Police and border guard bomb squads need a tracked robot with an arm, a gripper and cameras, so that nobody has to walk up to a suspect object. They drive it by radio from a console they already have. It works in streets, car parks and trains, in rain, and travels in a van. Each squad's workshop repairs its own robots with hand tools and buys the spares, so worn or blast-damaged pieces must come off singly.

Someone standing beside the robot must be able to stop it, whatever its software does. The squads own tools with an ISO 9409-1-31.5-4-M5 face, and the arm must carry one of them besides the gripper.

The maker has sheet metal work, machining, welding, coating, polymer printing and electronics assembly, and suppliers of castings, forgings, mouldings, extrusions, gears and rubber goods.

| Need | Target or limit |
|---|---|
| Yearly volume | 100 |
| Cost to make | about €20,000 |
| Width in travel | at most 550 mm |
| Length, arm stowed | at most 1,350 mm |
| Mass, ready to run | at most 70 kg |
| Lift close in | 15 kg, 150 mm ahead of the tracks |
| Lift far out | 3 kg, 1 m ahead of the tracks |
| Ground for both lifts | slope of 5° |
| Reach upward | at least 1.8 m |
| Object width gripped | at least 180 mm |
| Speed | at least 2 km/h |
| Kerb; slope climbed | 150 mm; 30° |
| Supply and running time | 24 V; 2 h |
| Water | rain and spray from any side |
| Change of battery or gripper | 10 minutes each |

## Design

**What the lifts ask of each joint**

The close lift loads the elbow most. With the elbow above the hull's rear, 15 kg hangs up to 770 mm ahead of it: 150 N × 0.77 m = 115 N m. The forearm's own weight adds an estimated 40 N m. Together that is 155 N m of the 160 rated, so the forearm must be weighed, with a squad's tool on it. At the gripper's wrist the load hangs 257 mm out, which gives 39 of the 40 N m rated; the gripper's own weight has still to be added. The far lift rules the shoulder: 3 kg at 1.45 m from the turret's axis gives 41 N m, and the outstretched arm adds an estimated 90 N m. It also rules tipping, so heavy items belong low and to the rear.

**A raised nose on a narrow hull**

A low front wheel, with its axle 60 mm up, cannot mount a 150 mm kerb. Flippers could, but they add two drives and their repairs. I raise the front wheel's axle to 180 mm instead, so the belt meets the kerb below it. Four 92 mm wheels per side carry the robot.

The hull is 256 mm wide between 80 mm belts. With the carrying handles the robot is 492 mm wide. A wider track would help against tipping sideways, but I keep the rest of the 550 mm as room to steer in a train's aisle.

Each track motor gives 8 N m, doubled by a 13:26 chain and rated at 15 N m on the nose wheel. Both belts then pull 2 × 15 / 0.0595 = 504 N. With 15 kg aboard the 70 kg allowed, a 30° slope takes 85 × 9.81 × 0.5 = 417 N. At 100 rpm the belt runs at 2.2 km/h.

**An arm that folds, then telescopes**

A 335 mm lower arm points rearward in travel, and the forearm folds forward over it. A fixed boom with the full reach would be 300 mm longer and bring the stowed length to 1.5 m. So the gripper sits on a telescope with 300 mm of stroke, and the robot stows in about 1.2 m. The boom is clamped on top of the forearm, which leaves the forearm's own wrist free for the squad's tools.

The telescope is a 28 mm square tube inside a 35 mm one. A Tr10 × 2 screw moves it with 400 N at 15 mm/s.

**One gearbox for turret, shoulder and elbow**

Linear actuators are cheap, but over 150° of travel their lever shrinks to cos 75° = 0.26 of the crank. On a 60 mm crank, 160 N m would then need 10 kN. Strain-wave units fit, but cost several times as much. I choose a bought 30:1 worm set in one case that serves all three joints, so they share cases, gears and bearings as spares.

A 15 N m gear motor gives 15 × 30 × 0.4 = 180 N m from rest, against 160 N m rated. The turret takes a 4.5 N m motor: 54 N m from rest against 40 N m rated. The worm's lead angle of 5.7° does not lock safely, so each motor has a spring brake.

At 200 N m the wheel pushes the worm with 200 / 0.0375 = 5.3 kN. Along its axis a 15 mm deep-groove ball bearing should take no more than half its static rating, about 1.9 kN, so the worm runs in taper rollers with a static rating of 14.6 kN. Squares of 17 mm drive the 8 mm lower arm plates. With 100 N m per plate the corners see about 140 MPa, half of what 6061 stands; 7075 leaves a factor above three.

Both wrists share a smaller 40:1 drive: 3.5 × 40 × 0.4 = 56 N m from rest, rated at 40 N m.

**A gripper that comes off whole**

An M8 screw pulls a crosshead that swings two cranks. Each finger is a parallelogram, so the jaws stay parallel from shut to 200 mm. The rated 2,200 N on the screw gives about 235 N at each jaw when nearly shut. To hold 15 kg the pads need a friction of 147 / 470 = 0.31, to be tried wet. Roll has 7 N m, enough for 15 kg held 40 mm off centre. Of the arm's axes only roll turns endlessly, so only it has a slip ring.

The gripper is tried on the bench and bolted to a mount that stays on the wrist: four screws, three plugs and a cable tie.

**Sheet and bar, hardly any moulds**

At 100 robots a year, tooling for castings would weigh on every piece. Track plates, covers and links are laser-cut, and fits are bored afterwards. The inner and outer track plates each serve left and right. The hull is folded from 3 mm 5052 and welded to a rim that takes the deck's screws. Gear cases, forearm and wrist body are milled from 6061, in shapes that need few set-ups. Shafts are turned. Hoods and guards are printed in PA12. Only the belt needs a mould: tread and lugs are cured onto a bought endless carcass with aramid cords.

Motors, worm sets, bearings, cameras, radio and battery are bought.

**Power, stops and cables**

The 24 V, 20 Ah battery holds 480 Wh, so two hours allow 240 W on average. Two stop buttons lie in series in a loop that alone feeds the contactor and the track brakes. Pressing either one brakes the robot without the processor.

A slip ring in the turret would need a hollow shaft through the worm wheel. Instead the turret swings ±100°, and two cables loop round it, tied to a post on the deck and a fin on the turret. They run on along the lower arm and behind the elbow.

**Building and repairing it**

Track frames are built on the bench and bolted on from inside the open hull. Motors, chains, outer plates and belts follow, then the boards. The deck goes on with the turret's gearbox hanging under it. Shoulder, forearm, boom, wrist and gripper follow, and the radio box with frame and mast comes last.

That box is also the battery's lid: four screws and two plugs free it. All that is undone to change a belt lies on the outside. At shoulder and elbow the motor pulls off with its flange, and the worm screws out past its wheel.

**Check against the brief**

- Width: met, 492 mm over the handles, of 550.
- Stowed length: met, about 1.2 m of 1.35.
- Mass: to be tested; the estimate is 56 kg, but the pieces as drawn may come to about 63 kg.
- Lifts on a slope: to be tested. By estimate 7° remain with 15 kg 175 mm ahead of the tracks, and with 3 kg 1.1 m ahead.
- Upward reach: met, 2.0 m with the elbow at its stop, for 1.8.
- Gripped width: met, 200 mm for 180.
- Speed: met, 2.2 km/h for 2.
- Kerb and slope: to be tested; by the sums above, axle height and pull should suffice.
- Supply: met, 24 V.
- Running time: to be tested against the 240 W.
- Stop from beside the robot: to be tested; either button cuts the motors' supply and closes the brakes.
- Rain and spray: to be tested; most covers have gaskets, and cables enter the wrist drives by potted glands.
- Changing battery or gripper: to be timed.
- Tool face: met, four M5 on 31.5 mm, on the forearm's wrist.
- Squads' own console: not shown; its radio link must be asked for and the modem matched.
- Pieces off singly: to be tried; finger links and lower arm plates are pressed on, and need pullers.
- Cost: not costed; quotes and hours must be summed against €20,000. The shared gearbox, bought worm sets and laser-cut plates serve it.

Weak spots, all still open:

- With 3 kg right out at 1.74 m only about 2° are left ahead, and sideways the robot would tip. So a load limiter in the controller stops the arm, measured from the turret's axis, at 0.5 m with 15 kg, and with 3 kg at 1.45 m ahead and 1 m abeam. It reads the joint encoders, the shoulder's current and an inclinometer. Before release it must be written to these limits, and tried ahead and abeam on a 5° slope.
- The 28 mm grip and telescope motors and the 32 mm wrist motors are asked for more power than ordinary brushed units of their size give. Full load and full speed will not come together there without slower gearing or longer motors, which must be chosen before release.
- The turret's cable loops bend to about 14 mm and pass close to a belt at full swing. Post and fin must move to widen them, clear of the belt.
- Holding a load at the wrists over bumps: missed. Their worms, with a lead angle of 4.8°, should hold at rest but may slip under bumps and let a suspect object sink. Both wrist motors need spring brakes, which the model doesn't have. Behind each motor only 20 mm of its bay are left, and the plug and its wires need them. A longer bay meets the front saddle's screws in the forearm, and the lap to the slider in the wrist body. These must be moved, and two more wires led to each motor through plugs, glands and cables. Before release each brake must be tested under bumps at its wrist's rated 40 N m.
- One track motor screw is cramped for a hand with a key. It must move, unless a ball-ended key proves to reach it.

design.py (build123d, millimetres) builds the pieces and their assembly, and ends with product, the parts list, where each made piece names the folder of its shop programs. Its other words: bodies: what moves as one, the first standing still; joins: how the copies of a body hold; joints: a tree, each at 0 in the pose drawn; stops: copies that meet at the end of a range; loops: pins that close a linkage; couples: gears, screws, belts and cables; order: each copy with the way it comes from, and how far; show: about six seconds of the product at work; carries: the load of its use; yearly: how many are made in a year; spec: the ratings, loads, sizes and flows of such a product; drives: what moves each axis; tools: tool points with their payload; harnesses: wires and cables with their ends, holds and runs, cut to length. Part 1 of 5:

FILE: design.py
"""Tracked bomb disposal robot: two belts, turret, folding arm, telescopic boom, gripper and camera mast."""

import functools
import math
from collections import defaultdict, namedtuple
from contextlib import contextmanager
from math import acos, atan, atan2, copysign, cos, degrees, dist, pi, radians, sin, tan

from build123d import *


# The robot faces -x. Pieces of the tracks and the arm are drawn as seen from its left: x to the rear, y up, z to the left.

# Tracks
TRACK_GAUGE, BELT_W, BELT_T = 352, 80, 7
CLEATS, CLEAT_H, CLEAT_ROOT, CLEAT_TOP = 41, 7, 17, 12
CARCASS_T, LUG_STEM, LUG_STRIP = 5, 6, 1  # the cords lie under 2.75 of unbroken rubber, on both sides of the holes that tie the lugs and their strip to the tread
LUG_D, LUG_W, NOSE_GROOVES = 10, 16, 16  # drive lugs inside the belt
WHEEL_PITCH, WHEEL_Z, WHEEL_R, NOSE_R = 215, 60, 46, 56
BEARING_SEAT, BEARING_JOURNAL = 0.02, 0.01  # play of seats to H7, interference of journals to k5
DOWEL_TIGHT, DOWEL_FREE, DRIVE_FIT = 0.02, 0.03, 0.02  # holes under and over a dowel; interference on squares and hexagons
WHEELS = [(k * WHEEL_PITCH, WHEEL_Z) for k in (-1, 0, 1, 2)]
NOSE, NOSE_W = (-325, 180), 34
DISC_LIP, DISC_T, DISC_SEAT = 4, 3, 41
DISC_SCREWS = [(-12, 0), (12, 0)]
PLATE_T, PLATE_GAP, PLATE_FOOT, PLATE_END, PLATE_UNDER, LOBE_R = 6, 68, 42, 357, 2.5, 30
WHEEL_BEARING, WHEEL_FLANGE = (35, 47, 7), 1.5  # flanged 6807, static 4 kN
RIM_EDGE, WHEEL_RIM = 31, 4
STRIP_AT, STRIP_L, STRIP_SEAT, STRIP_WEB = (285, 550), 220, 4.2, 4  # wear strips under the top run, from the nose wheel on
GUIDE_ROOM, GUIDE_PEG, GUIDE_PEG_D = 1.5, (0, -6.5), 3
BARS = [(-128, 106), (113, 124), (295, 104)]
BAR_W, BAR_DROPS, BAR_DOWEL, TENSION_DROP = 16, (22, 52), 37, 24
SLIDE_PIN, SLIDE_PIN_DROP, SLIDE_PIN_IN = (16, 80), 50, 27  # keeps the rear wheel's carrier from swinging up
TENSION_SLOTS, TENSION_NOSE, TENSION_FACE = [(345, 56), (345, 96)], 325, 337
SLACKEN, TAKE_UP = 12, 5  # the rear wheel slides forward to free the belt's lugs, and back to tighten it
CHEEK_SCREWS = [(375, 52), (375, 96)]
NOSE_SPACER = (-245, 205)
HANDLE_AT, HANDLE_W, HANDLE_DROP, HANDLE_OUT, HANDLE_IN, HANDLE_D, HANDLE_R = (48, 150), 100, 28, 26, 12, 8, 8
HATCH_AT = (-162, 152)
HATCH_SCREWS = [(x, y) for x in (-77, 0, 77) for y in (-21, 21)]
PAD_T = 8
TRACK_MOTOR = (-168, 120)
TRACK_MOTOR_SCREWS = [(-36, 0), (-36, 18), (36, 18), (36, 0)]
CHAIN_PITCH, CHAIN_LINKS, CHAIN_Z, ROLLER_D, TOOTH_W = 8, 62, -24, 5, 2.5  # ISO 606 05B
PINION_TEETH, SPROCKET_TEETH, SPROCKET_PCD = 13, 26, 49
GUARD_ROOM, GUARD_WALL, GUARD_SCREWS = 5, 1.6, [(95, -36), (140, 40)]  # from the nose wheel toward the motor
ROLLER_AT, ROLLER_WAY = (95, 26), (12, 31)  # the chain's tension roller takes up one pitch on its way
TENSION_ROLLER, ROLLER_TENON = (16, 24, 14), 10

# Hull
HULL_FRONT, HULL_REAR, HULL_HALF, HULL_FLOOR, HULL_TOP = -215, 440, 128, 32, 150
HULL_T, HULL_BEND, RIM_T, RIM_W, GASKET_T, DECK_T = 3, 4, 5, 16, 1, 3
EDGE_BREAK = 0.3  # on the cut edges of sheet that is too long to tumble
GASKET_FREE, BATTERY_PAD_T = 1.2, 25  # as cut: gaskets are squeezed by a sixth, the foam by a third
COVER_GASKET_T, COVER_GASKET_FREE = 0.5, 0.6
SPONGE_FREE, LID_LAND, COVER_LAND = 1.5, 9, 5.5  # long lids carry self-adhesive closed-cell EPDM sponge, and are screwed down on lands that leave it squeezed by a third
FLOOR_Z = HULL_FLOOR + HULL_T
DECK_Z = HULL_TOP + RIM_T + GASKET_T + DECK_T
RIM_LINE = HULL_HALF - 9
DECK_SCREWS = [(x, s * RIM_LINE) for x in (-185, 75, 150, 225) for s in (-1, 1)] + [(HULL_FRONT + 9, y) for y in (-60, 60)]
SEAT_SCREWS = [(x, s * RIM_LINE) for x in (-135, -70, -5) for s in (-1, 1)]
BOX_SCREWS = [(x, s * RIM_LINE) for x in (268, 405) for s in (-1, 1)]
BATTERY_X, BATTERY, BATTERY_KEY = 342, (160, 184, 108), 24  # one corner is cut, so that it goes in one way only
BATTERY_STEP, BATTERY_SOCKETS = 70, [(-58, 36), (-58, 70)]  # the sockets face the hatch
TRAY_T, TRAY_LEAD = 10, 4
TRAY_SCREWS = [(x, y) for x in (-60, 60) for y in (-101, 101)]
MAIN_BOARD_X, MAIN_BOARD = -12, (220, 104)
DRIVER_X, DRIVER_YS, DRIVER_BOARD = 178, (-74, 0, 74), (144, 72)
BOARD_Z, BOARD_T = FLOOR_Z + 10, 1.6
MAIN_HOLES = [(x, y) for x in (-105, 0, 105) for y in (-47, 47)]
DRIVER_HOLES = [(x, y) for x in (-67, 67) for y in (-31, 31)]
STANDOFFS = [(MAIN_BOARD_X + x, y) for x, y in MAIN_HOLES] + [(DRIVER_X + x, c + y) for c in DRIVER_YS for x, y in DRIVER_HOLES]
LUG_Z, LUG_SCREWS, LUG_EYES, LUG_FOOT = 90, (-28, 28), (-18, 0, 18), (84, 24, 3)
REAR_CAMERA, REAR_CAMERA_SCREWS = (78, 100), (-16, 16)
TYPE_PLATE_AT, TYPE_PLATE, VENT_AT = (-86, 108), (70, 56, 1.5), (97, 98)
PANEL_X, PANEL, PANEL_HOLE, PANEL_T = 160, (86, 200), (72, 172), 3
PANEL_SCREWS = [(PANEL_X + x, y) for x in (-36, 36) for y in (-93, 93)]
ARM_SOCKETS = [(180, -23), (180, 23)]
SWITCH_AT, FUSE_AT, CHARGE_AT, STOP_AT = (141, -70), (138, 22), (138, 64), (178, 66)
MAIN_FUSE_AT, MAIN_FUSE, MAIN_FUSE_SCREWS = (72, 118), (62, 40, 22), [(-37, y) for y in (-11, 11)]  # inside the left wall
PANEL_BORES = [(20, [*ARM_SOCKETS, SWITCH_AT]), (16, [FUSE_AT, CHARGE_AT, STOP_AT])]
BOX_FRONT, BOX_REAR, BOX_HALF, BOX_H, BOX_WALL, LID_T = 250, 436, 113, 26, 3, 3
BOX_Z = DECK_Z + GASKET_T
LID_SCREWS, LID_REAR_SCREWS, LID_BOSS, LID_SEAL = [(258, 53 * k) for k in range(-2, 3)], [(428, y) for y in (-40, 40)], 14, 17
LID_STRIP, LID_STOP_AT = (14, 224, 2), (372, 64)
FOOT_SCREWS = [(x, y) for y in (-106, 106) for x in (350, 395)]
RADIO_AT, RADIO, RADIO_SCREWS = (305, 50), (64, 110, 18), [(0, -49), (0, 49)]
BOX_WIRE_HOLE, MAST_SOCKET_Y, PORT_Z = (362, -62), -92, 13.5

# Frame, antenna and mast
RACK_XS, RACK_HALF, RACK_TOP, RACK_D, RUNG_Y, RUNG_D, FOOT_T = (325, 420), 108, 394, 12, 50, 8, 6
RACK_Z = BOX_Z + BOX_H + GASKET_T + LID_T
ANTENNA_AT, ANTENNA_D, ANTENNA_TOP = (372, 134), 20, 770
MAST_AT, MAST_D, MAST_Z, MAST_H, MAST_FLOOR = (305, -160), 50, 270, 115, 90
MAST_REACH = dist(MAST_AT, (RACK_XS[0], -RACK_HALF))
MAST_BEARING = (25, 37, 7)  # 6805
MAST_SCREWS, MAST_CABLE = [(37, 24, z) for z in (-8, 8)], (MAST_D / 2, 0, 18)
PAN_D, PAN_H, TILT_H, HEAD_HALF = 64, 27, 78, 24
TILT_MOTOR_SCREWS = [(x, y) for x in (-10, 10) for y in (-24, 9)]
HEAD_SCREWS = [(-18.5, -50), (18.5, -50), (0, 20)]
HEAD_CLAMP, HEAD_GROMMET = Vector(HEAD_HALF, -58, -8), Vector(HEAD_HALF, -69, 10)
ZOOM_SCREWS = [(-10, 48), (10, 48)]

# Worm drives. The worm sets are bought: ground worms on throated wheels, which touch along a line. They run in polyglycol gear grease,
# and pass 50% running and 40% from rest. At 160 N m the big wheel's flanks bear 550 MPa and its roots 51 MPa (ISO 14521).
Worm = namedtuple("Worm", "module teeth pitch_d length face bearing near far shaft")
# The big worms run in taper roller bearings 30202: static 14.6 kN, against 6.3 kN at 200 N m and 7.7 on a 2 g bump
TAPER_BORE = 15  # bore
TAPER_OD = 35  # outside diameter
TAPER_T = 11.75  # width in all, back to back
TAPER_B = 11  # width of the inner ring
TAPER_CW = 10  # width of the outer ring
TAPER_RI = 0.6  # inner ring: corner radius at the back, smallest
TAPER_RO = 0.6  # outer ring: corner radius at the back, smallest
TAPER_ROLLER = 4.7  # roller diameter, middle
TAPER_N = 14  # rollers
TAPER_ANGLE = 13.134  # outer raceway from the axis
TAPER_LEAN = 11.067  # roller axis from the shaft's axis
TAPER_APEX = -57.987  # height where the cones meet
TAPER_S = 65.118  # from there to the roller's middle
BIG = Worm(2.5, 30, 25, 38, 20, (TAPER_BORE, TAPER_OD, TAPER_T), 50, 40, 10)
CREEP_RING_Z, CREEP_GROOVE = BIG.far - 5, (12.6, 2)  # in the far journal
SMALL = Worm(1.5, 40, 18, 24, 12, (10, 26, 8), 32, 31, 6)  # bearings 7000
BACKLASH, WORM_BACKLASH = 0.2, 0.12
SHIM_T = 0.5  # laminated shims are peeled on assembly until each pair of bearings has no end float
CASE_R, CASE_TOP, CASE_HALF, CASE_ROOM, CASE_ROOM_R, CASE_LID_T = 50, 72, 22, 12, 41.5, 5
CASE_PCD, CASE_LID_PCD, CASE_CORNER, CASE_FLANGE_T, CASE_CLAMP = 62, 91, 17.5, 6, (20, CASE_TOP, 0)
CASE_SPIGOT, CASE_END, CASE_DOWEL_CIRCLE, GREASE_FLAT = 48, 29, (72, 2, 30), 49.3  # the spigot centres the case, the dowels take its torque
JOINT_BEARING, JOINT_SEAL, JOINT_SQUARE, JOINT_HEX = (25, 42, 12), (30, 37, 4), 17, 27  # taper rollers 32905, static 21 kN; square to DIN 79
Motor = namedtuple("Motor", "d length shaft reach boss pcd turn plug")
MOTOR_42 = Motor(42, 140, 10, 25, 22, 32, 0, "M12 8")  # a hybrid socket: two contacts of 12 A, and fine ones for encoder and brake
MOTOR_32 = Motor(32, 82, 6, 20, 17, 26, 20, "Micro-Fit 2x3")
MOTOR_28 = Motor(28, 66, 6, 18, 12, 22, 45, "Micro-Fit 2x3")
SEALED_28 = MOTOR_28._replace(plug="M8 6")  # a hybrid socket too, with two contacts of 4 A
SIDE_SOCKET, SOCKET_OUT, SOCKET_SUNK, MOTOR_O_RING = 11, 6, 6, 11  # from a motor's tail

# Turret and lower arm
TURRET_X, SEAT_T, HUB_R, HUB_T, TURRET_PLATE_R, TURRET_PLATE_T = -70, 10, 72, 11, 62, 12
V_RING_SECTION, V_RING_BODY, V_RING_FITTED = 7, 13.1, 15.5  # V-120S: its lip wants a flat face from 124 to 141 across
SEAT_RECESS, SEAT_WEB = 2, 4  # the seat centres both the turret bearing and the worm case
SLEW, SLEW_PCDS = (55, 120, 15), (65, 105)  # crossed roller bearing
SLEW_Z = DECK_Z + SEAT_T - SEAT_RECESS
TURRET_Z = SLEW_Z + SLEW[2] + HUB_T + TURRET_PLATE_T
BRACKET_H, BRACKET_T, BRACKET_SCREWS = CASE_TOP + 1, 20, (-42, -20, 2, 24)  # the bracket alone locates the case, which clears the turret plate
SHOULDER_X, SHOULDER_Z, CASE_SHIFT = -135, TURRET_Z + BRACKET_H, 16
HOOD_SCREWS, POD_SCREWS = [(48, 18), (10, -53)], [(-86, 44), (-25, 44)]
HOOD_END, HOOD_TOP, HOOD_PLUGS = 136, 49, [(76, -21), (76, -3)]
HOOD_BOSS, POD_BOSS = (112, 16, 30), (-20, 130, 31)  # mounting points for accessories, shut by screws
FIN, FIN_R, FIN_ANGLE, FIN_SKEW = (4.5, 14, 22), 79, -35, -30  # under the hood: from here the arm's cables swing low over the deck, inside both belts
DECK_POST, DECK_POST_TURN, LOOP_ZS = (86, -19), -20, (197, 188)  # holds the other end of these loops
TIE_SLOT, TIE_SLOT_OFF = (4.5, 2.5), 4.5  # for the ties in post and fin, above and below each loop
LOWER_ARM, LOWER_ANGLE, LOWER_HALF, LOWER_T, LOWER_R = 335, 2, 67, 8, 22
BRACE_X, BRACE_Y, BRACE_T, BRACE_SCREWS = 130, 5, 12, (-20, 20)
LOWER_CLAMPS = (70, 185, 295)

# Forearm, boom and wrists
FOREARM, FORE_ANGLE, BEAM_LOW, BEAM_TOP, BEAM_W, BEAM_WALL, COVER_T = 505, 4, 19, 59, 37, 3.5, 2.5
FORE_FACE = CASE_SHIFT - CASE_HALF
WRIST_R, WRIST_MID, WRIST_BAY, WRIST_LOW, WRIST_LAP, WRIST_TAIL = 52, -20, 138, 5, 146, 181
WRIST_INLET, WRIST_OUTLET, GLAND_OUT, GLAND_IN = Vector(132, BEAM_TOP, WRIST_MID), Vector(92, WRIST_LOW, -27), 14, 4
FORE_DRAIN, WRIST_DRAIN = (129 - FOREARM, BEAM_LOW, WRIST_MID), (113, WRIST_LOW, -9.5)  # at the low end of each motor's bay
BEAM_COVER_Z = -BEAM_W - GASKET_T
WRIST_BEARING, BRIDGE_BEARING, WRIST_HEX = (20, 32, 7), (17, 30, 7), 18  # 6804 and 6903
CARRIER, CARRIER_END, CARRIER_CORNER, CARRIER_FLANGE_T = 33, 36, 13.5, 4
CARRIER_SCREWS = [(-31, 25.5), (-22, 52.5), (-6, 52.5), (10, 52.5)]
CARRIER_DOWELS, CARRIER_TIES = [(-31, 51), (18, 51)], [(-29, 52.5), (18, 52.5)]  # the dowels take the worm's thrust; the cover ties down the carrier's other side
BRIDGE_Z, BRIDGE_LIP, BRIDGE_SCREWS = -26.4, 0.8, [(-40, 0), (40, 0)]
FLANGE_D, FLANGE_PCD, FLANGE_PILOT, FLANGE_RECESS, FLANGE_Z = 40, 31.5, 20, 4, 7  # ISO 9409-1-31.5-4-M5: recess 20 H7, pin hole 5 H7
WRIST_COVER_SCREWS = [(-20, -43), (-47.5, 14), (30, -37), (-47.5, 38), (141, 53.5)]
SADDLES, SADDLE_SCREW_Z, LEVER_Z = (-340, -190), -26, -8
RAIL, RAIL_AT, RAIL_SCREWS = (106, 16, 2), (sum(SADDLES) / 2, BEAM_TOP, -11), [(-30, 0), (30, 0)]
FORE_COVER_SCREWS = [(x - FOREARM, y) for x, y in WRIST_COVER_SCREWS] + [(44 - FOREARM, 12)] + [(x, 30) for x in SADDLES] + [(-45, 45), (33, 42), (0, -46)]
BOOM_Y, BOOM_Z, BOOM_REAR, BOOM_FRONT, BOOM, BOOM_WALL = 102, -46, 12, -635, 35, 2
SLIDER, SLIDER_WALL, SLIDER_REAR, SLIDER_FRONT, STROKE = 28, 2, -184, -641, 300
BOOM_MOTOR_X, BOOM_BLOCK_L, RETAINER_T, BOOM_BLOCK_SCREWS, COUPLING_SCREWS = -120, 43, 7, (8, 22), (9, 23.5)
THRUST_BEARING, THRUST_WEB = (8, 16, 5), (33, 37)  # F8-16M, static 5 kN: one on each side of the boom block's web
PISTON_L, PISTON_END, PISTON_SCREW_X, ADAPTER_SCREWS, PAD_STUD_X = 14, 44, -204, (-610, -631), -615
WIPER_CAP, WIPER_NOSE, WIPER_SKIRT = 39, 3.5, 5
WIPER_T, WIPER_GROOVE, WIPER_GRIP = 2, 1.7, 0.25  # the lip's squeeze on each side of the slider
LEAD_SCREW_END = BOOM_BLOCK_L + RETAINER_T + PISTON_END + STROKE
WRIST_AT = (-830, 90)
LAP_LEVER, LAP_DOWELS = (164, 42), [(155, 14), (173, 51)]  # the dowels take the moment, the lever only holds the lap shut

# Gripper
GRIP_ANGLE, GRIP_REAR, GRIP_FRONT, GRIP_TOP, GRIP_LOW, GRIP_HUMP, HUMP_REAR, GRIP_HALF = 45, -58, 38, 30, -25.5, -58, -26, 29
ROLL_BEARING, ROLL_TEETH, ROLL_PINION_TEETH, ROLL_MOTOR_X = (35, 47, 7), 50, 30, 34  # 6807, module 1
ROLL_OFFSET = (ROLL_TEETH + ROLL_PINION_TEETH) / 2
MOTOR_BORE, MOTOR_MOUTH, MOTOR_LEAD_IN = 28.5, 30, 2.5  # the roll motor's O-ring goes in greased, over a cone of 17 degrees with tumbled edges (ISO 3601-2)
GRIP_COVER_SCREWS = [(-53, 24), (-53, -21), (25, 24), (-20, -52)]
POST_AT, POST_SCREWS = (0, 17), [(-8.5, 0), (8.5, 0)]
GRIP_HOOD_SCREWS = [(y, z) for y in (-53, 25) for z in (-23, 23)]
GRIP_CAP_SCREWS = [(y, z) for y in (-13, 13) for z in (-25, 25)]
MOUNT_T, MOUNT_DOWELS = 6, [(-38, 16), (21, -29)]  # between wrist and gripper
MOUNT_SCREWS = [(-53, 24), (-53, -20.5), (-21, -53), (33, -46)]  # a driver reaches them past the wrist's boss
GRIP_CAMERA_SCREWS = [(x, -25) for x in (2, 20)]
PALM_REAR, PALM_FRONT, PALM_HALF, PALM_T = 56, 80, 18, 3
PALM_BOLTS = [(y, z) for y in (-14.5, 14.5) for z in (-12, 12)]
PALM_SCREWS = [(x, y) for x in (64, 75) for y in (-7, 7)]
PIN_SEAT, PIN_JOURNAL, GRIP_NUT_D, GRIP_SOCKET = 5.03, 4.96, 13, (59, 68.2)
PIVOT_X, PIVOT_YS, STOP_X = 99, (57, 73), 122
LINK, LINK_T, LINK_GAP, LINK_ANGLE, CRANK, CRANK_ANGLE = 108, 4, 27, -17, 25, -101
GRIP_STROKE, JAW_W, JAW_TIP, JAW_PAD = 23.6, 26, 272, (30, 8, 2)

# Cable clamps, after DIN 3015-3
CLAMP_PITCH, CLAMP_RISE, CLAMP_H, CABLE_D = 18, 10, 16, 6

# Screws, ISO 261 and ISO 273; all that go into metal are set with medium threadlocker
PITCH = {2.5: 0.45, 3: 0.5, 4: 0.7, 5: 0.8, 6: 1, 8: 1.25, 10: 1, 12: 1, 16: 1, 20: 1.5}
CLEAR = {2.5: 2.9, 3: 3.4, 4: 4.5, 5: 5.5, 6: 6.6, 8: 9}
CAP_HEAD = {3: 5.5, 4: 7, 5: 8.5, 6: 10, 8: 13}
BUTTON_HEAD = {2.5: 4.7, 3: 5.7, 4: 7.6, 5: 9.5, 6: 10.5, 8: 14}
KEY_SIZE = {2.5: 1.5, 3: 2, 4: 2.5, 5: 3, 6: 4, 8: 5}

X, Y, Z = Vector(1, 0, 0), Vector(0, 1, 0), Vector(0, 0, 1)
CUT = Mode.SUBTRACT
ON_BASE = (Align.CENTER, Align.CENTER, Align.MIN)


# ---------------------------------------------------------------- features


def polar(r, angle, about=(0, 0)):
    return about[0] + r * cos(radians(angle)), about[1] + r * sin(radians(angle))


def circle_of(pcd, count, start=0, about=(0, 0)):
    return [polar(pcd / 2, start + 360 * k / count, about) for k in range(count)]


def corners(half):
    return [(a, b) for a in (-half, half) for b in (-half, half)]


def shifted(points, by):
    return [(x + by[0], y + by[1]) for x, y in points]


def level(points, z):
    return [(x, y, z) for x, y in points]


def rect(x0, x1, y0, y1, r=0, mode=Mode.ADD):
    with Locations(((x0 + x1) / 2, (y0 + y1) / 2)):
        if r:
            RectangleRounded(abs(x1 - x0), abs(y1 - y0), r, mode=mode)
        else:
            Rectangle(abs(x1 - x0), abs(y1 - y0), mode=mode)


def discs(d, points, mode=Mode.ADD):
    with Locations(*points):
        Circle(d / 2, mode=mode)


def block(x0, x1, y0, y1, z0, z1, mode=Mode.ADD):
    with Locations(((x0 + x1) / 2, (y0 + y1) / 2, (z0 + z1) / 2)):
        Box(abs(x1 - x0), abs(y1 - y0), abs(z1 - z0), mode=mode)


def rod(d, start, along, length, mode=Mode.ADD):
    with Locations(Plane(start, z_dir=along)):
        Cylinder(d / 2, length, align=ON_BASE, mode=mode)


def round_at(sketch, points, r):
    """Rounds the corners of a sketch that lie nearest to the points."""
    fillet([sketch.vertices().sort_by_distance((*point, 0))[0] for point in points], r)


def chamfered(profile):
    """The outline of (radius, z) corners; a third number chamfers that corner."""
    outline = []
    for before, corner, after in zip(profile[-1:] + profile, profile, profile[1:] + profile[:1]):
        here = Vector(corner[:2])
        outline += [here + (Vector(n[:2]) - here).normalized() * corner[2] for n in (before, after)] if corner[2:] else [here]
    return outline


def turned(*profile):
    revolve(Plane.XZ * Face(Wire.make_polygon(chamfered(profile))), Axis.Z)


def wraps(wheels):
    """For (x, y, r) wheels in anticlockwise order: the angles at which a band runs on and off each. r is negative for a wheel on the band's back."""
    off = [degrees(atan2(b[1] - a[1], b[0] - a[0]) - acos((a[2] - b[2]) / dist(a[:2], b[:2]))) for a, b in zip(wheels, wheels[1:] + wheels[:1])]
    return [(on, on + (leave - on) % copysign(360, wheel[2])) for wheel, on, leave in zip(wheels, off[-1:] + off, off)]


def band_edges(wheels, grow=0):
    arcs = [[Vector(polar(w[2] + grow, a, w)) for a in (on, (on + off) / 2, off)] for w, (on, off) in zip(wheels, wraps(wheels))]
    return [e for a, b in zip(arcs, arcs[1:] + arcs[:1]) for e in (Edge.make_three_point_arc(*a), Edge.make_line(a[2], b[0]))]


def band(wheels, grow=0):
    """The face inside a band that is stretched round the wheels."""
    return Face(Wire(band_edges(wheels, grow)))


def along_band(wheels, grow, count, start=0):
    """Even stations along such a band, with y pointing outward."""
    edges = band_edges(wheels, grow)
    step, run, stations = sum(e.length for e in edges) / count, start, []
    for edge in edges:
        while run < edge.length - 1e-6:
            way = edge % (run / edge.length)
            stations.append(Location(edge @ (run / edge.length), (0, 0, degrees(atan2(way.Y, way.X)) + 180)))
            run += step
        run -= edge.length
    return stations


def gear_face(module, teeth, backlash=BACKLASH, addendum=1):
    """Involute teeth of 20 degrees, the first on +x."""
    pitch_r = module * teeth / 2
    base, root, tip = pitch_r * cos(radians(20)), pitch_r - 1.25 * module, pitch_r + addendum * module

    def flank(r, centre, side):
        pressure = acos(min(base / r, 1))
        half = (pi * module / 2 - backlash) / 2 / pitch_r + tan(radians(20)) - radians(20) - tan(pressure) + pressure
        return polar(r, centre + side * degrees(half))

    edges = []
    for centre in (360 * k / teeth for k in range(teeth)):
        up, down = ([flank(r, centre, side) for r in (root, pitch_r, tip)] for side in (-1, 1))
        edges += [Edge.make_three_point_arc(*up), Edge.make_three_point_arc(up[2], polar(tip, centre), down[2]), Edge.make_three_point_arc(*down[::-1])]
        edges.append(Edge.make_line(down[0], flank(root, centre + 360 / teeth, -1)))
    return Face(Wire(edges))


def chain_radius(teeth):
    return CHAIN_PITCH / 2 / sin(pi / teeth)


def sprocket_face(teeth):
    """Chain teeth, with a roller seat on +x."""
    with BuildSketch(mode=Mode.PRIVATE) as wheel:
        Circle(chain_radius(teeth) + 2)
        with PolarLocations(chain_radius(teeth), teeth):
            add(band([(0, 0, ROLLER_D / 2 + 0.15), (4, 0, ROLLER_D / 2 + 1.9)]), mode=CUT)
    return wheel.sketch


def holes(builder, points, along, d, depth, **kind):
    """Cuts holes, and keeps their list and the undrilled shape for the machine programs."""
    if not hasattr(builder, "holes"):
        builder.blank, builder.holes = builder.part, []
    builder.holes += [dict(at=tuple(Vector(point)), along=tuple(along), d=d, depth=depth, **kind) for point in points]
    with Locations(*[Plane(point, z_dir=along) for point in points]):
        Cylinder(d / 2, depth, align=ON_BASE, mode=CUT)
        if "tap" in kind:
            Cylinder(kind["tap"] / 2, kind["tap_depth"], align=ON_BASE, mode=CUT)
        if "counterbore" in kind:
            Cylinder(kind["counterbore"][0] / 2, kind["counterbore"][1], align=ON_BASE, mode=CUT)
        if "countersink" in kind:
            Cone(kind["countersink"] / 2, d / 2 - 0.5, (kind["countersink"] - d) / 2 + 0.5, align=ON_BASE, mode=CUT)


def drill(builder, d, points, along, depth, through=True):
    holes(builder, points, along, d, depth, through=through)


def ream(builder, d, points, along, depth, through=True, lead_in=0.4):
    """A hole to IT7 with a chamfered mouth: reamed, or bored if it is large."""
    holes(builder, points, along, d, depth, through=through, fine=True, **({"countersink": d + 2 * lead_in} if lead_in else {}))


def dowel_holes(builder, d, points, along, depth, tight, through=True):
    ream(builder, round(d - DOWEL_TIGHT if tight else d + DOWEL_FREE, 2), points, along, depth, through)


def tap(builder, m, points, along, depth, through=False):
    holes(builder, points, along, round(m - PITCH[m] + 0.01, 1), depth + (0 if through else 3 * PITCH[m]), through=through, tap=m, tap_depth=depth)


def counterbore(builder, m, points, along, depth, sunk=None):
    holes(builder, points, along, CLEAR[m], depth, through=True, counterbore=(CAP_HEAD[m] + 1, sunk or m + 0.5))


def countersink(builder, m, points, along, depth):
    holes(builder, points, along, CLEAR[m], depth, through=True, countersink=2.24 * m)


def drilled(builder):
    part = builder.part
    part.blank, part.holes = builder.blank, builder.holes
    return part


def d_section(d):
    """The bore for a motor's shaft with its flat."""
    return (Face(Wire.make_circle(d / 2)) - Pos(0.9 * d + 0.01, 0) * Face.make_rect(d, 2 * d)).face()


def centres(worm):
    return (worm.module * worm.teeth + worm.pitch_d) / 2


def lead_angle(worm):
    return degrees(atan(worm.module / worm.pitch_d))


def motor_screws(motor):
    return circle_of(motor.pcd, 4, motor.turn)


# ---------------------------------------------------------------- tracks

BELT_PATH = [(*NOSE, NOSE_R), (*WHEELS[0], WHEEL_R), (*WHEELS[3], WHEEL_R)]
GUARD_PLANE = Plane(NOSE, x_dir=Vector(TRACK_MOTOR) - Vector(NOSE))
ROLLER = tuple(GUARD_PLANE.from_local_coords(ROLLER_AT))[:2]
CHAIN_PATH = [(*NOSE, chain_radius(SPROCKET_TEETH)), (*TRACK_MOTOR, chain_radius(PINION_TEETH)), (*ROLLER, -(TENSION_ROLLER[1] + CHAIN_PITCH) / 2)]
BAR_DOWELS = shifted(BARS, (0, -BAR_DOWEL))
HULL_BOLTS = [(x, y - drop) for x, y in BARS for drop in BAR_DROPS]
HANDLE_HOLES = shifted([(-HANDLE_W / 2, 0), (HANDLE_W / 2, 0)], HANDLE_AT)
NOSE_TURN = wraps(BELT_PATH)[0][0]
STRIPS = [polar(run, NOSE_TURN - 90, polar(NOSE_R - STRIP_SEAT, NOSE_TURN, NOSE)) for run in STRIP_AT]
CHAIN_START = radians((NOSE_TURN - wraps(CHAIN_PATH)[0][0]) % (360 / SPROCKET_TEETH)) * chain_radius(SPROCKET_TEETH)
CHAIN_PINS = [station.position for station in along_band(CHAIN_PATH, 0, CHAIN_LINKS, CHAIN_START)]
LUGS = [station * Pos(0, -BELT_T / 2) for station in along_band(BELT_PATH, BELT_T / 2, 2 * CLEATS)]


def make_belt_carcass():  # cured as a ring on a drum, with its cords covered all round
    with BuildPart() as p:
        extrude(band(BELT_PATH, CARCASS_T) - band(BELT_PATH), BELT_W / 2, both=True)
        extrude(band(BELT_PATH, LUG_STRIP), NOSE_W / 2, both=True, mode=CUT)  # buffed for the lugs' strip
        with Locations(*LUGS):
            Cylinder(LUG_STEM / 2, 2 * BELT_T, rotation=(90, 0, 0), mode=CUT)
    return p.part


def make_belt():
    top = BELT_T + CLEAT_H
    carcass = make_belt_carcass()
    with BuildPart() as p:
        with BuildSketch():
            add(band(BELT_PATH, BELT_T))
            add(band(BELT_PATH, CARCASS_T / 2), mode=CUT)
            with Locations(*LUGS[::2]):
                Polygon((-CLEAT_ROOT / 2, CARCASS_T + 0.5), (CLEAT_ROOT / 2, CARCASS_T + 0.5), (CLEAT_TOP / 2, top), (-CLEAT_TOP / 2, top), align=None)
        extrude(amount=BELT_W / 2, both=True)
        with BuildSketch():
            discs(LUG_D, LUGS)
        extrude(amount=LUG_W / 2, both=True)
        extrude(band(BELT_PATH, 2 * LUG_STRIP) - band(BELT_PATH), NOSE_W / 2, both=True)
        add(carcass, mode=CUT)
    return p.part


def side_plate_outline():
    with BuildSketch(mode=Mode.PRIVATE) as outline:
        Polygon((PLATE_END, PLATE_FOOT), (PLATE_END, 250), (NOSE[0], 250), (NOSE[0], 140), (-265, 105), (WHEELS[0][0], PLATE_FOOT), align=None)
        add(band(BELT_PATH, -PLATE_UNDER), mode=Mode.INTERSECT)
        discs(2 * NOSE_R - LUG_D - 1, [NOSE])
        discs(2 * LOBE_R, WHEELS[:3])
        with Locations(*[Location(c, NOSE_TURN - 90) for c in STRIPS]):
            Rectangle(STRIP_L + 0.6, STRIP_SEAT, align=ON_BASE[1:], mode=CUT)
    return outline.sketch


def wheel_seats(p, wheels, guide):
    """The bearing seats of a plate, with a lead-in on each face since it serves left and right, and the holes of its belt guide."""
    top, d = PLATE_T / 2, WHEEL_BEARING[1] + BEARING_SEAT
    ream(p, d, level(wheels, top), -Z, PLATE_T)
    holes(p, level(wheels, -top), Z, d, PLATE_T, through=True, countersink=d + 0.8, precut=True)
    drill(p, CLEAR[5], level([guide], top), -Z, PLATE_T)
    drill(p, GUIDE_PEG_D + 0.2, level(shifted([guide], GUIDE_PEG), top), -Z, PLATE_T)


def make_outer_plate():
    top = PLATE_T / 2
    with BuildPart() as p:
        with BuildSketch():
            add(side_plate_outline())
            rect(301, TENSION_NOSE, 62, 100, 3, CUT)  # window at the tension screw
            with Locations(HATCH_AT):
                SlotOverall(134, 26, mode=CUT)
            with Locations(*shifted(TENSION_SLOTS, ((TAKE_UP - SLACKEN) / 2, 0))):
                SlotCenterToCenter(SLACKEN + TAKE_UP, CLEAR[6], mode=CUT)
        extrude(amount=top, both=True)
        wheel_seats(p, [NOSE, *WHEELS[:3]], NOSE_SPACER)
        dowel_holes(p, 5, level(BAR_DOWELS, top), -Z, PLATE_T, False)
        drill(p, CLEAR[8], level(BARS + HANDLE_HOLES, top), -Z, PLATE_T)
        tap(p, 4, level(shifted(HATCH_SCREWS, HATCH_AT), top), -Z, PLATE_T, True)
    return drilled(p)


def make_inner_plate():
    top = PLATE_T / 2
    with BuildPart() as p:
        with BuildSketch():
            add(side_plate_outline())
            discs(40, [TRACK_MOTOR], CUT)
            for window in ((-105, -40, 58, 140), (-25, 85, 98, 140), (138, 180, 58, 132), (246, 276, 58, 114), (192, 236, 94, 120)):  # against the hull
                rect(*window, 10, CUT)
            for x, y in TENSION_SLOTS:
                add(band([(x - SLACKEN, y, 3.1), (PLATE_END, y, 3.1)]), mode=CUT)  # open to the rear, for the guide studs
            with Locations(GUARD_PLANE.location * Pos(ROLLER_AT[0], sum(ROLLER_WAY) / 2)):
                RectangleRounded(ROLLER_TENON + 0.3, ROLLER_WAY[1] - ROLLER_WAY[0] + TENSION_ROLLER[0], 3, mode=CUT)
        extrude(amount=top, both=True)
        wheel_seats(p, [NOSE, *WHEELS[:3]], NOSE_SPACER)
        dowel_holes(p, 5, level(BAR_DOWELS, top), -Z, PLATE_T, False)
        drill(p, CLEAR[6], level(HULL_BOLTS, top), -Z, PLATE_T)
        tap(p, 5, level(shifted(TRACK_MOTOR_SCREWS, TRACK_MOTOR), top), -Z, PLATE_T, True)
        tap(p, 4, [GUARD_PLANE.from_local_coords(c) for c in level(GUARD_SCREWS, top)], -Z, PLATE_T, True)
    return drilled(p)


def make_tension_cheek():
    with BuildPart() as p:
        with BuildSketch():
            add(band([(*CHEEK_SCREWS[0], 6), (*WHEELS[3], LOBE_R + 4), (CHEEK_SCREWS[1][0], 107, 6)]))
        extrude(amount=PLATE_T / 2, both=True)
        wheel_seats(p, WHEELS[3:], CHEEK_SCREWS[1])
        drill(p, CLEAR[5], level(CHEEK_SCREWS[:1], PLATE_T / 2), -Z, PLATE_T)
    return drilled(p)


def make_tension_block():  # between the side plates
    end = PLATE_GAP / 2
    with BuildPart() as p:
        with BuildSketch() as outline:
            rect(TENSION_FACE, 382, PLATE_FOOT, 104, 3)
            rect(TENSION_NOSE, 345, 72, 88, 2)
            round_at(outline, [(TENSION_FACE, 72), (TENSION_FACE, 88)], 8.5)
            rect(348, 374, 67, 88, 8.5, CUT)
        extrude(amount=end, both=True)
        dowel_holes(p, SLIDE_PIN[0], [(TENSION_FACE, BARS[2][1] - SLIDE_PIN_DROP, 0)], X, SLIDE_PIN_IN + 1, True, False)
        for s in (1, -1):
            tap(p, 6, level(TENSION_SLOTS, s * end), -s * Z, 13)
            tap(p, 5, level(CHEEK_SCREWS, s * end), -s * Z, 13)
    return drilled(p)


def make_cross_bar(tensions=False):  # between the side plates
    end = PLATE_GAP / 2
    with BuildPart() as p:
        with BuildSketch(Plane.YZ):
            rect(-62, 10, -end, end)
            if not tensions:
                rect(-50, -12, -14, 24, 8.5, CUT)
        extrude(amount=BAR_W / 2, both=True)
        tap(p, 8, [(0, 0, end)], -Z, 17)
        tap(p, 6, [(0, -drop, -end) for drop in BAR_DROPS], Z, 15)
        for s in (1, -1):
            dowel_holes(p, 5, [(0, -BAR_DOWEL, s * end)], -s * Z, 7.5, True, False)
        if tensions:
            tap(p, 8, [(BAR_W / 2, -TENSION_DROP, 0)], -X, BAR_W, True)
            ream(p, SLIDE_PIN[0] + 0.1, [(BAR_W / 2, -SLIDE_PIN_DROP, 0)], -X, BAR_W)
    return drilled(p)


def make_tension_bar():
    return make_cross_bar(True)


def make_nose_spacer():  # between the side plates
    end = PLATE_GAP / 2
    with BuildPart() as p:
        turned((0, -end), (7, -end, 0.5), (7, end, 0.5), (0, end))
        for s in (1, -1):
            tap(p, 5, [(0, 0, s * end)], -s * Z, 13)
    return drilled(p)


def wheel_journal(s):
    """From the shoulder to the axis, on the side s of a wheel."""
    r, shoulder = (WHEEL_BEARING[0] + BEARING_JOURNAL) / 2, PLATE_GAP / 2 - WHEEL_FLANGE
    return [(WHEEL_BEARING[0] / 2 + 1.5, s * shoulder), (r, s * shoulder), (r, s * DISC_SEAT, 0.6), (0, s * DISC_SEAT)]


def make_road_wheel():  # four rims: two guide the lugs, two bear near the belt's edges; behind its discs
    hub, gap = WHEEL_BEARING[0] / 2 + 1.5, LUG_W / 2 + 1
    with BuildPart() as p:
        half = [(hub, gap), (WHEEL_R, gap), (WHEEL_R, gap + WHEEL_RIM), (hub, gap + WHEEL_RIM),
                (hub, RIM_EDGE - WHEEL_RIM), (WHEEL_R, RIM_EDGE - WHEEL_RIM), (WHEEL_R, RIM_EDGE, 0.5), (hub, RIM_EDGE)]
        turned(*wheel_journal(-1)[::-1], *[(c[0], -c[1], *c[2:]) for c in half[::-1]], *half, *wheel_journal(1))
        drill(p, 13, [(0, 0, DISC_SEAT)], -Z, 2 * DISC_SEAT)
        for s in (1, -1):
            tap(p, 5, level(DISC_SCREWS, s * DISC_SEAT), -s * Z, 15)
    return drilled(p)


def nose_wheel_profile():
    hub, seat = WHEEL_BEARING[0] / 2 + 1.5, CHAIN_Z + TOOTH_W / 2
    return *wheel_journal(-1)[::-1], (hub, seat), (29, seat), (29, -NOSE_W / 2), (NOSE_R, -NOSE_W / 2), (NOSE_R, NOSE_W / 2), (hub, NOSE_W / 2), *wheel_journal(1)


def make_nose_wheel():  # behind its discs
    with BuildPart() as p:
        turned(*nose_wheel_profile())
        with BuildSketch():
            discs(LUG_D + 2, circle_of(2 * NOSE_R, NOSE_GROOVES))
        extrude(amount=DISC_SEAT, both=True, mode=CUT)
        drill(p, 16, level(circle_of(78, 8, 11.25), NOSE_W / 2), -Z, NOSE_W)
        tap(p, 4, level(circle_of(SPROCKET_PCD, 6), CHAIN_Z + TOOTH_W / 2), Z, 9)
        for s in (1, -1):
            tap(p, 5, level(DISC_SCREWS, s * DISC_SEAT), -s * Z, 15)
    return drilled(p)


def make_wheel_disc(r=WHEEL_R):
    with BuildPart() as p:
        with BuildSketch():
            Circle(r + DISC_LIP)
            discs(7, circle_of(2 * r - 12, 12, 15), CUT)
            discs(CLEAR[5], DISC_SCREWS, CUT)
        extrude(amount=DISC_T)
    return p.part


def make_nose_disc():
    return make_wheel_disc(NOSE_R)


def make_sprocket():  # inside the track frame
    with BuildPart() as p:
        extrude(sprocket_face(SPROCKET_TEETH), TOOTH_W / 2, both=True)
        ream(p, WHEEL_BEARING[0] + 3.1, [(0, 0, TOOTH_W / 2)], -Z, TOOTH_W, lead_in=0)
        drill(p, CLEAR[4], level(circle_of(SPROCKET_PCD, 6), TOOTH_W / 2), -Z, TOOTH_W)
    return drilled(p)


def chain_pinion_profile():
    tip = chain_radius(PINION_TEETH) + 2
    return (6, -16, 0.5), (12, -16, 0.5), (12, -TOOTH_W / 2), (tip, -TOOTH_W / 2), (tip, TOOTH_W / 2), (6, TOOTH_W / 2)


def make_chain_pinion():  # inside the track frame
    with BuildPart() as p:
        turned(*chain_pinion_profile())
        extrude(sprocket_face(PINION_TEETH), 20, both=True, mode=Mode.INTERSECT)
        tap(p, 4, [(-12, 0, -10)], X, 7, True)
        block(0, 7.8, -2, 2, -20, 20, CUT)  # keyway, DIN 6885
    return drilled(p)


def make_chain_guard(right=False):  # between the side plates
    """Along x from the nose wheel's axis, standing on the inner plate."""
    path = [(0, 0, chain_radius(SPROCKET_TEETH)), (dist(NOSE, TRACK_MOTOR), 0, chain_radius(PINION_TEETH)), (ROLLER_AT[0], ROLLER_WAY[1], TENSION_ROLLER[1] / 2 + 0.5 - GUARD_ROOM)]
    low, high, wheel = (PLATE_GAP - NOSE_W) / 2 - 1.5, PLATE_GAP - 0.5, NOSE_R + 1.5
    with BuildPart() as p:
        with BuildSketch():
            add(band(path, GUARD_ROOM + GUARD_WALL))
            add(band([(*c, 6) for c in GUARD_SCREWS]))
            discs(CLEAR[4], GUARD_SCREWS, CUT)
        extrude(amount=2.5)
        extrude(band(path, GUARD_ROOM + GUARD_WALL), high, Z)
        extrude(band(path, GUARD_ROOM), low, Z, mode=CUT)
        with BuildSketch():
            add(band(path, GUARD_ROOM))
            Circle(wheel + GUARD_WALL, mode=CUT)
        extrude(amount=high, mode=CUT)
        rod(2 * wheel, (0, 0, low), Z, high, CUT)
        if right:
            mirror(about=Plane.XZ, mode=Mode.REPLACE)
    return p.part


def make_right_chain_guard():
    return make_chain_guard(True)


def roller_stud_profile():
    r, head = TENSION_ROLLER[0] / 2 - 0.1, TENSION_ROLLER[2] + 0.3
    return (0, -4), (r, -4, 0.5), (r, head), (r + 3, head), (r + 3, head + 3, 0.5), (0, head + 3)


def make_roller_stud():  # its tenon runs in the inner plate's slot
    with BuildPart() as p:
        turned(*roller_stud_profile())
        for s in (1, -1):
            block(s * ROLLER_TENON / 2, s * 10, -10, 10, -4, 0, CUT)
        tap(p, 6, [(0, 0, -4)], Z, 13)
    return drilled(p)


def make_chain_roller():  # inside the chain guard
    return make_ring(*TENSION_ROLLER)


def make_slot_cover():  # shuts the roller's slot wherever it is set
    with BuildPart() as p:
        with BuildSketch():
            RectangleRounded(ROLLER_TENON + 8, 2 * (ROLLER_WAY[1] - ROLLER_WAY[0]) + TENSION_ROLLER[0] + 4, 4)
            Circle(CLEAR[6] / 2, mode=CUT)
        extrude(amount=DISC_T)
    return p.part


def make_belt_guide():
    """A boss holds it clear of the belt's edge, and a peg keeps it upright."""
    with BuildPart() as p:
        extrude(Pos(0, 0, GUIDE_ROOM) * band([(0, 0, 9), (0, 28, 13)]), DISC_T, Z)
        rod(17, (0, 0, 0), Z, GUIDE_ROOM)
        rod(GUIDE_PEG_D, GUIDE_PEG, -Z, 2.5)
        drill(p, CLEAR[5], [(0, 0, 0)], Z, GUIDE_ROOM + DISC_T)
    return drilled(p)


def make_chain_cover():
    with BuildPart() as p:
        with BuildSketch():
            RectangleRounded(182, 58, 18)
            discs(CLEAR[4], HATCH_SCREWS, CUT)
        extrude(amount=1, both=True)
    return p.part


def make_handle():
    half = HANDLE_W / 2
    leg = [(0, -HANDLE_IN), (0, HANDLE_OUT), (-HANDLE_DROP, HANDLE_OUT)]
    with BuildPart() as p:
        with BuildLine():
            FilletPolyline(*[(-half, *c) for c in leg], *[(half, *c) for c in leg[::-1]], radius=HANDLE_R)
        with BuildSketch(Plane((-half, *leg[0]))):
            Circle(HANDLE_D / 2)
        sweep()
    return p.part


def make_track_pad():  # between hull and track
    with BuildPart() as p:
        with BuildSketch():
            rect(-14, 14, -62, 14, 4)
            discs(8, [(0, -drop) for drop in BAR_DROPS], CUT)
        extrude(amount=PAD_T / 2, both=True)
    return p.part


def make_motor_pad():  # between hull and track
    with BuildPart() as p:
        with BuildSketch():
            rect(-214, -116, 43, 149, 4)
            discs(2 * (WHEEL_R + DISC_LIP) + 3, WHEELS[:1], CUT)
            discs(40, [TRACK_MOTOR], CUT)
            discs(8, HULL_BOLTS[:2] + shifted(TRACK_MOTOR_SCREWS, TRACK_MOTOR), CUT)
        extrude(amount=PAD_T / 2, both=True)
    return p.part


# ---------------------------------------------------------------- hull

SIDE_HOLES = [(CLEAR[6], HULL_BOLTS), (CLEAR[5], shifted(TRACK_MOTOR_SCREWS, TRACK_MOTOR)), (40.4, [TRACK_MOTOR])]
FUSE_HOLES = shifted(MAIN_FUSE_SCREWS, MAIN_FUSE_AT)
REAR_HOLES = [(CLEAR[6], [(0, LUG_Z + z) for z in LUG_SCREWS]), (14, [REAR_CAMERA]), (CLEAR[3], shifted([(0, z) for z in REAR_CAMERA_SCREWS], REAR_CAMERA))]
CORNER_GAP, CORNER_RELIEF, CLINCH_D = 0.5, 2, 5.4
CASE_DOWELS = circle_of(*CASE_DOWEL_CIRCLE)
TURRET_DOWELS = [(TURRET_X - x, y) for x, y in CASE_DOWELS]  # its case hangs upside down
DECK_POST_SCREWS = [polar(x, DECK_POST_TURN, DECK_POST) for x, _ in POST_SCREWS]


def tub_section(a, b):
    """The section of the tub between the walls at a and b."""
    with BuildSketch(mode=Mode.PRIVATE) as section:
        rect(a, b, HULL_FLOOR, 2 * HULL_TOP, HULL_BEND + HULL_T)
        rect(a + HULL_T, b - HULL_T, FLOOR_Z, 2 * HULL_TOP, HULL_BEND, CUT)
        rect(a, b, HULL_TOP, 2 * HULL_TOP, mode=CUT)
    return section.sketch

def make_hull_tub():
    bend = HULL_BEND + HULL_T
    low, inside = HULL_FLOOR + bend + CORNER_RELIEF, HULL_HALF - HULL_T
    with BuildPart() as p:
        extrude(Plane.YZ.offset(HULL_FRONT + bend) * tub_section(-HULL_HALF, HULL_HALF), HULL_REAR - HULL_FRONT - 2 * bend)
        extrude(Plane.XZ * tub_section(HULL_FRONT, HULL_REAR), HULL_HALF - bend, both=True)
        for s in (-1, 1):
            block(HULL_FRONT, HULL_REAR, s * inside, s * HULL_HALF, low, HULL_TOP)
        for x in (HULL_FRONT, HULL_REAR - HULL_T):
            block(x, x + HULL_T, CORNER_GAP - inside, inside - CORNER_GAP, low, HULL_TOP)
        upright = p.edges().filter_by(Axis.Z).filter_by_position(Axis.Z, low, HULL_TOP).group_by(Axis.Y)
        chamfer(upright[0] + upright[-1], EDGE_BREAK)  # the four corners are dressed by hand with their welds
        with BuildSketch(Plane.XZ):
            for d, points in SIDE_HOLES:
                discs(d, points)
        extrude(amount=HULL_HALF, both=True, mode=CUT)
        with BuildSketch(Plane.XZ):
            discs(CLEAR[3], FUSE_HOLES)
        extrude(amount=HULL_HALF, mode=CUT)
        with BuildSketch(Plane.YZ.offset(HULL_REAR)):
            for d, points in REAR_HOLES:
                discs(d, points)
        extrude(amount=-HULL_T, mode=CUT)
        with BuildSketch():
            discs(CLEAR[3], STANDOFFS)
            discs(CLEAR[5], shifted(TRAY_SCREWS, (BATTERY_X, 0)))
        extrude(amount=FLOOR_Z, mode=CUT)
    return p.part


def rim_outline():
    with BuildSketch(mode=Mode.PRIVATE) as rim:
        rect(HULL_FRONT, HULL_REAR, -HULL_HALF, HULL_HALF, 2)
        rect(HULL_FRONT + RIM_W, HULL_REAR - RIM_W, RIM_W - HULL_HALF, HULL_HALF - RIM_W, 5, CUT)
    return rim.sketch


def make_hull_rim():  # under the deck
    with BuildPart() as p:
        extrude(rim_outline(), RIM_T)
        tap(p, 5, level(DECK_SCREWS + SEAT_SCREWS + BOX_SCREWS, RIM_T), -Z, RIM_T, True)
    return drilled(p)


def make_deck_gasket():  # under the deck
    with BuildPart() as p:
        with BuildSketch():
            add(rim_outline())
            discs(CLEAR[5], DECK_SCREWS + SEAT_SCREWS + BOX_SCREWS, CUT)
        extrude(amount=GASKET_FREE / 2, both=True)
    return p.part


def make_panel_gasket():  # under the plug plate
    with BuildPart() as p:
        with BuildSketch():
            with Locations((PANEL_X, 0)):
                RectangleRounded(*PANEL, 4)
                RectangleRounded(*PANEL_HOLE, 5, mode=CUT)
            discs(CLEAR[4], PANEL_SCREWS, CUT)
        extrude(amount=GASKET_FREE / 2, both=True)
    return p.part


def make_hatch_gasket():  # under the radio box
    with BuildPart() as p:
        with BuildSketch():
            rect(BOX_FRONT, BOX_REAR, 2 - HULL_HALF, HULL_HALF - 2, 6)
            rect(BOX_FRONT + 8, BOX_REAR - 8, -BOX_HALF, BOX_HALF, 6, CUT)
            discs(CLEAR[5], BOX_SCREWS, CUT)
        extrude(amount=GASKET_FREE / 2, both=True)
    return p.part


def lid_lands(grow=0):
    with BuildSketch(mode=Mode.PRIVATE) as lands:
        discs(LID_LAND + 2 * grow, LID_SCREWS + LID_REAR_SCREWS)
        for pair in (FOOT_SCREWS[:2], FOOT_SCREWS[2:]):  # the frame's feet bear on these
            add(band([(*c, LID_LAND / 2) for c in pair], grow))
    return lands.sketch


def make_lid_gasket():  # stuck under the radio lid
    with BuildPart() as p:
        with BuildSketch():
            rect(BOX_FRONT, BOX_REAR, -BOX_HALF, BOX_HALF, 6)
            rect(BOX_FRONT + LID_SEAL, BOX_REAR - LID_SEAL, LID_SEAL - BOX_HALF, BOX_HALF - LID_SEAL, 6, CUT)
            add(lid_lands(0.1), mode=CUT)
        extrude(amount=SPONGE_FREE / 2, both=True)
    return p.part


def battery_outline(grow=0):
    with BuildSketch(mode=Mode.PRIVATE) as outline:
        Rectangle(*BATTERY[:2])
        chamfer(outline.vertices().group_by(Axis.X)[-1].sort_by(Axis.Y)[0], BATTERY_KEY)
        fillet(outline.vertices(), 6)
        if grow:
            offset(amount=grow)
    return outline.sketch


def make_deck():
    with BuildPart() as p:
        with BuildSketch():
            rect(HULL_FRONT, HULL_REAR, -HULL_HALF, HULL_HALF, 2)
            add(Pos(BATTERY_X, 0) * battery_outline(3), mode=CUT)  # battery hatch
            with Locations((PANEL_X, 0)):
                RectangleRounded(*PANEL_HOLE, 5, mode=CUT)
            discs(CASE_SPIGOT + 0.5, [(TURRET_X, 0)], CUT)
            discs(CLEAR[8], TURRET_DOWELS, CUT)
            discs(16.3, [VENT_AT], CUT)
            discs(CLEAR[3], DECK_POST_SCREWS, CUT)
            discs(CLEAR[6], circle_of(CASE_PCD, 6, about=(TURRET_X, 0)), CUT)
            discs(CLEAR[5], DECK_SCREWS + SEAT_SCREWS + BOX_SCREWS, CUT)
            discs(CLINCH_D, PANEL_SCREWS, CUT)
        extrude(amount=DECK_T)
    return p.part


def make_plug_plate():
    with BuildPart() as p:
        with BuildSketch():
            with Locations((PANEL_X, 0)):
                RectangleRounded(*PANEL, 4)
            discs(CLEAR[4], PANEL_SCREWS, CUT)
            for d, points in PANEL_BORES:
                discs(d + 0.3, points, CUT)
        extrude(amount=PANEL_T)
    return p.part


def make_battery_tray():  # on the floor of the hull
    with BuildPart() as p:
        with BuildSketch():
            RectangleRounded(BATTERY[0] + 20, BATTERY[1] + 36, 8)
            add(battery_outline(0.3), mode=CUT)
        extrude(amount=TRAY_T)
        tap(p, 5, level(TRAY_SCREWS, TRAY_T), -Z, TRAY_T, True)
        chamfer(p.faces().sort_by(Axis.Z)[-1].inner_wires().sort_by(SortBy.LENGTH)[-1].edges(), TRAY_LEAD)
    return drilled(p)


def make_battery_pad():  # holds the battery down
    with BuildPart() as p:
        with BuildSketch():
            RectangleRounded(120, 90, 8)
        extrude(amount=BATTERY_PAD_T)
    return p.part


def make_board(size, points):
    with BuildPart() as p:
        with BuildSketch():
            Rectangle(*size)
            discs(3.2, points, CUT)
        extrude(amount=BOARD_T)
    return p.part


def make_main_board():
    return make_board(MAIN_BOARD, MAIN_HOLES)


def make_driver_board():
    return make_board(DRIVER_BOARD, DRIVER_HOLES)


def make_mast_driver_board():  # the same copper, with smaller fuses
    return make_driver_board()


def make_boom_driver_board():
    return make_driver_board()


def make_strip(length, width, thick, m=None, screws=()):
    with BuildPart() as p:
        with BuildSketch():
            RectangleRounded(length, width, 3)
            if screws:
                discs(CLEAR[m], screws, CUT)
        extrude(amount=thick)
    return p.part


def make_type_plate():
    return make_strip(*TYPE_PLATE)


def make_lid_strip():
    return make_strip(*LID_STRIP, 5, [(0, y) for _, y in LID_SCREWS])


def make_lug_plate():
    return make_strip(*LUG_FOOT, 6, [(x, 0) for x in LUG_SCREWS])


def make_tow_lug():
    with BuildPart() as p:
        with BuildSketch() as outline:
            rect(0, 26, -34, 34)
            fillet(outline.vertices().group_by(Axis.X)[-1], 4)
        extrude(amount=7, both=True)
        drill(p, 9, [(15, y, 7) for y in LUG_EYES], -Z, 14)
        tap(p, 6, [(0, y, 0) for y in LUG_SCREWS], X, 12)
    return drilled(p)


def radio_room():
    with BuildSketch(mode=Mode.PRIVATE) as room:
        rect(BOX_FRONT + BOX_WALL, BOX_REAR - BOX_WALL, BOX_WALL - BOX_HALF, BOX_HALF - BOX_WALL)
        for s in (-1, 1):
            for x0, x1 in ((BOX_FRONT, BOX_FRONT + LID_SEAL), (342, 403)):
                rect(x0, x1, s * (BOX_HALF - LID_SEAL), s * BOX_HALF, mode=CUT)
        with Locations(*LID_SCREWS[1:-1], *LID_REAR_SCREWS):
            Rectangle(LID_BOSS, LID_BOSS, mode=CUT)
        fillet(room.vertices(), 5.5)
    return room.sketch


def make_radio_box():
    with BuildPart() as p:
        with BuildSketch():
            rect(BOX_FRONT, BOX_REAR, -BOX_HALF, BOX_HALF, 6)
        extrude(amount=BOX_H)
        with BuildSketch():
            rect(BOX_FRONT, BOX_REAR, 2 - HULL_HALF, HULL_HALF - 2, 6)
        extrude(amount=BOX_WALL)
        extrude(Pos(0, 0, BOX_WALL) * radio_room(), BOX_H, Z, mode=CUT)
        extrude(Pos(0, 0, BOX_H) * lid_lands(), GASKET_T, Z)
        drill(p, 30, level([BOX_WIRE_HOLE], BOX_WALL), -Z, BOX_WALL)
        drill(p, CLEAR[5], level(BOX_SCREWS, 0), Z, BOX_WALL)
        tap(p, 5, level(LID_SCREWS + FOOT_SCREWS, BOX_H + GASKET_T), -Z, 14)
        tap(p, 4, level(LID_REAR_SCREWS, BOX_H + GASKET_T), -Z, 10)
        tap(p, 3, level(shifted(RADIO_SCREWS, RADIO_AT), BOX_WALL), -Z, BOX_WALL, True)
        tap(p, 16, [(BOX_REAR, s * MAST_SOCKET_Y, PORT_Z) for s in (1, -1)], -X, BOX_WALL, True)
        drill(p, 10, [(RADIO_AT[0] - 18, BOX_HALF, PORT_Z)], -Y, BOX_WALL)
    return drilled(p)


def make_radio_lid():
    with BuildPart() as p:
        with BuildSketch():
            rect(BOX_FRONT, BOX_REAR, -BOX_HALF, BOX_HALF, 6)
            discs(CLEAR[5], LID_SCREWS + FOOT_SCREWS, CUT)
            discs(16.3, [LID_STOP_AT], CUT)
        extrude(amount=LID_T)
        countersink(p, 4, level(LID_REAR_SCREWS, LID_T), -Z, LID_T)
    return drilled(p)


# ---------------------------------------------------------------- frame and mast


def make_rack_foot(s=-1):
    with BuildPart() as p:
        with BuildSketch():
            rect(RACK_XS[0] - 14, RACK_XS[1] + 14, s * (RACK_HALF - 13), s * (RACK_HALF + 12), 6)
            if s > 0:
                add(band([(ANTENNA_AT[0], RACK_HALF + 6, 18), (*ANTENNA_AT, 15)]))
            discs(RACK_D + 0.4, [(x, s * RACK_HALF) for x in RACK_XS], CUT)
            discs(8, [(BOX_SCREWS[-1][0], s * (RIM_LINE + 0.5))], CUT)  # lets the key down to the box's screw
        extrude(amount=FOOT_T)
        drill(p, CLEAR[5], [(x, y, FOOT_T) for x, y in FOOT_SCREWS if s * y > 0], -Z, FOOT_T)
        if s > 0:
            tap(p, 16, level([ANTENNA_AT], FOOT_T), -Z, FOOT_T, True)
    return drilled(p)


def make_antenna_foot():
    return make_rack_foot(1)


def make_rack_post():
    height = RACK_TOP - RACK_Z
    with BuildPart() as p:
        rod(RACK_D, (0, 0, 0), Z, height + RACK_D)
        split(bisect_by=Plane((0, 0, height), z_dir=X - Z))
    return p.part


def make_rack_rail():
    with BuildPart() as p:
        Cylinder(RACK_D / 2, 2 * (RACK_HALF + RACK_D))
        for s in (-1, 1):
            split(bisect_by=Plane((0, 0, s * RACK_HALF), z_dir=X - s * Z))
        drill(p, RUNG_D + 0.2, [(0, RACK_D / 2, z) for z in (-RUNG_Y, RUNG_Y)], -Y, RACK_D)
    return drilled(p)


def make_rack_rung():
    with BuildPart() as p:
        Cylinder(RUNG_D / 2, RACK_XS[1] - RACK_XS[0] + 8)
    return p.part


def make_mast_clamp(cap=False):
    with BuildPart() as p:
        with BuildSketch() as outline:
            add(band([(0, 0, MAST_D / 2 + 6), (MAST_REACH, 0, RACK_D / 2 + 6)]))
            rect(-20, 80, 0.4, 40, mode=Mode.INTERSECT)
            rect(20, 46, 10, 24, 2)
            round_at(outline, [(26, 24), (46, 17)], 5.5)
            Circle(MAST_D / 2, mode=CUT)
            discs(RACK_D, [(MAST_REACH, 0)], CUT)
        extrude(amount=15, both=True)
        if cap:
            drill(p, CLEAR[5], MAST_SCREWS, -Y, 23.6)
        else:
            tap(p, 5, [(x, 0.4, z) for x, _, z in MAST_SCREWS], Y, 13)
    return drilled(p)


def make_mast_clamp_cap():
    return make_mast_clamp(True)
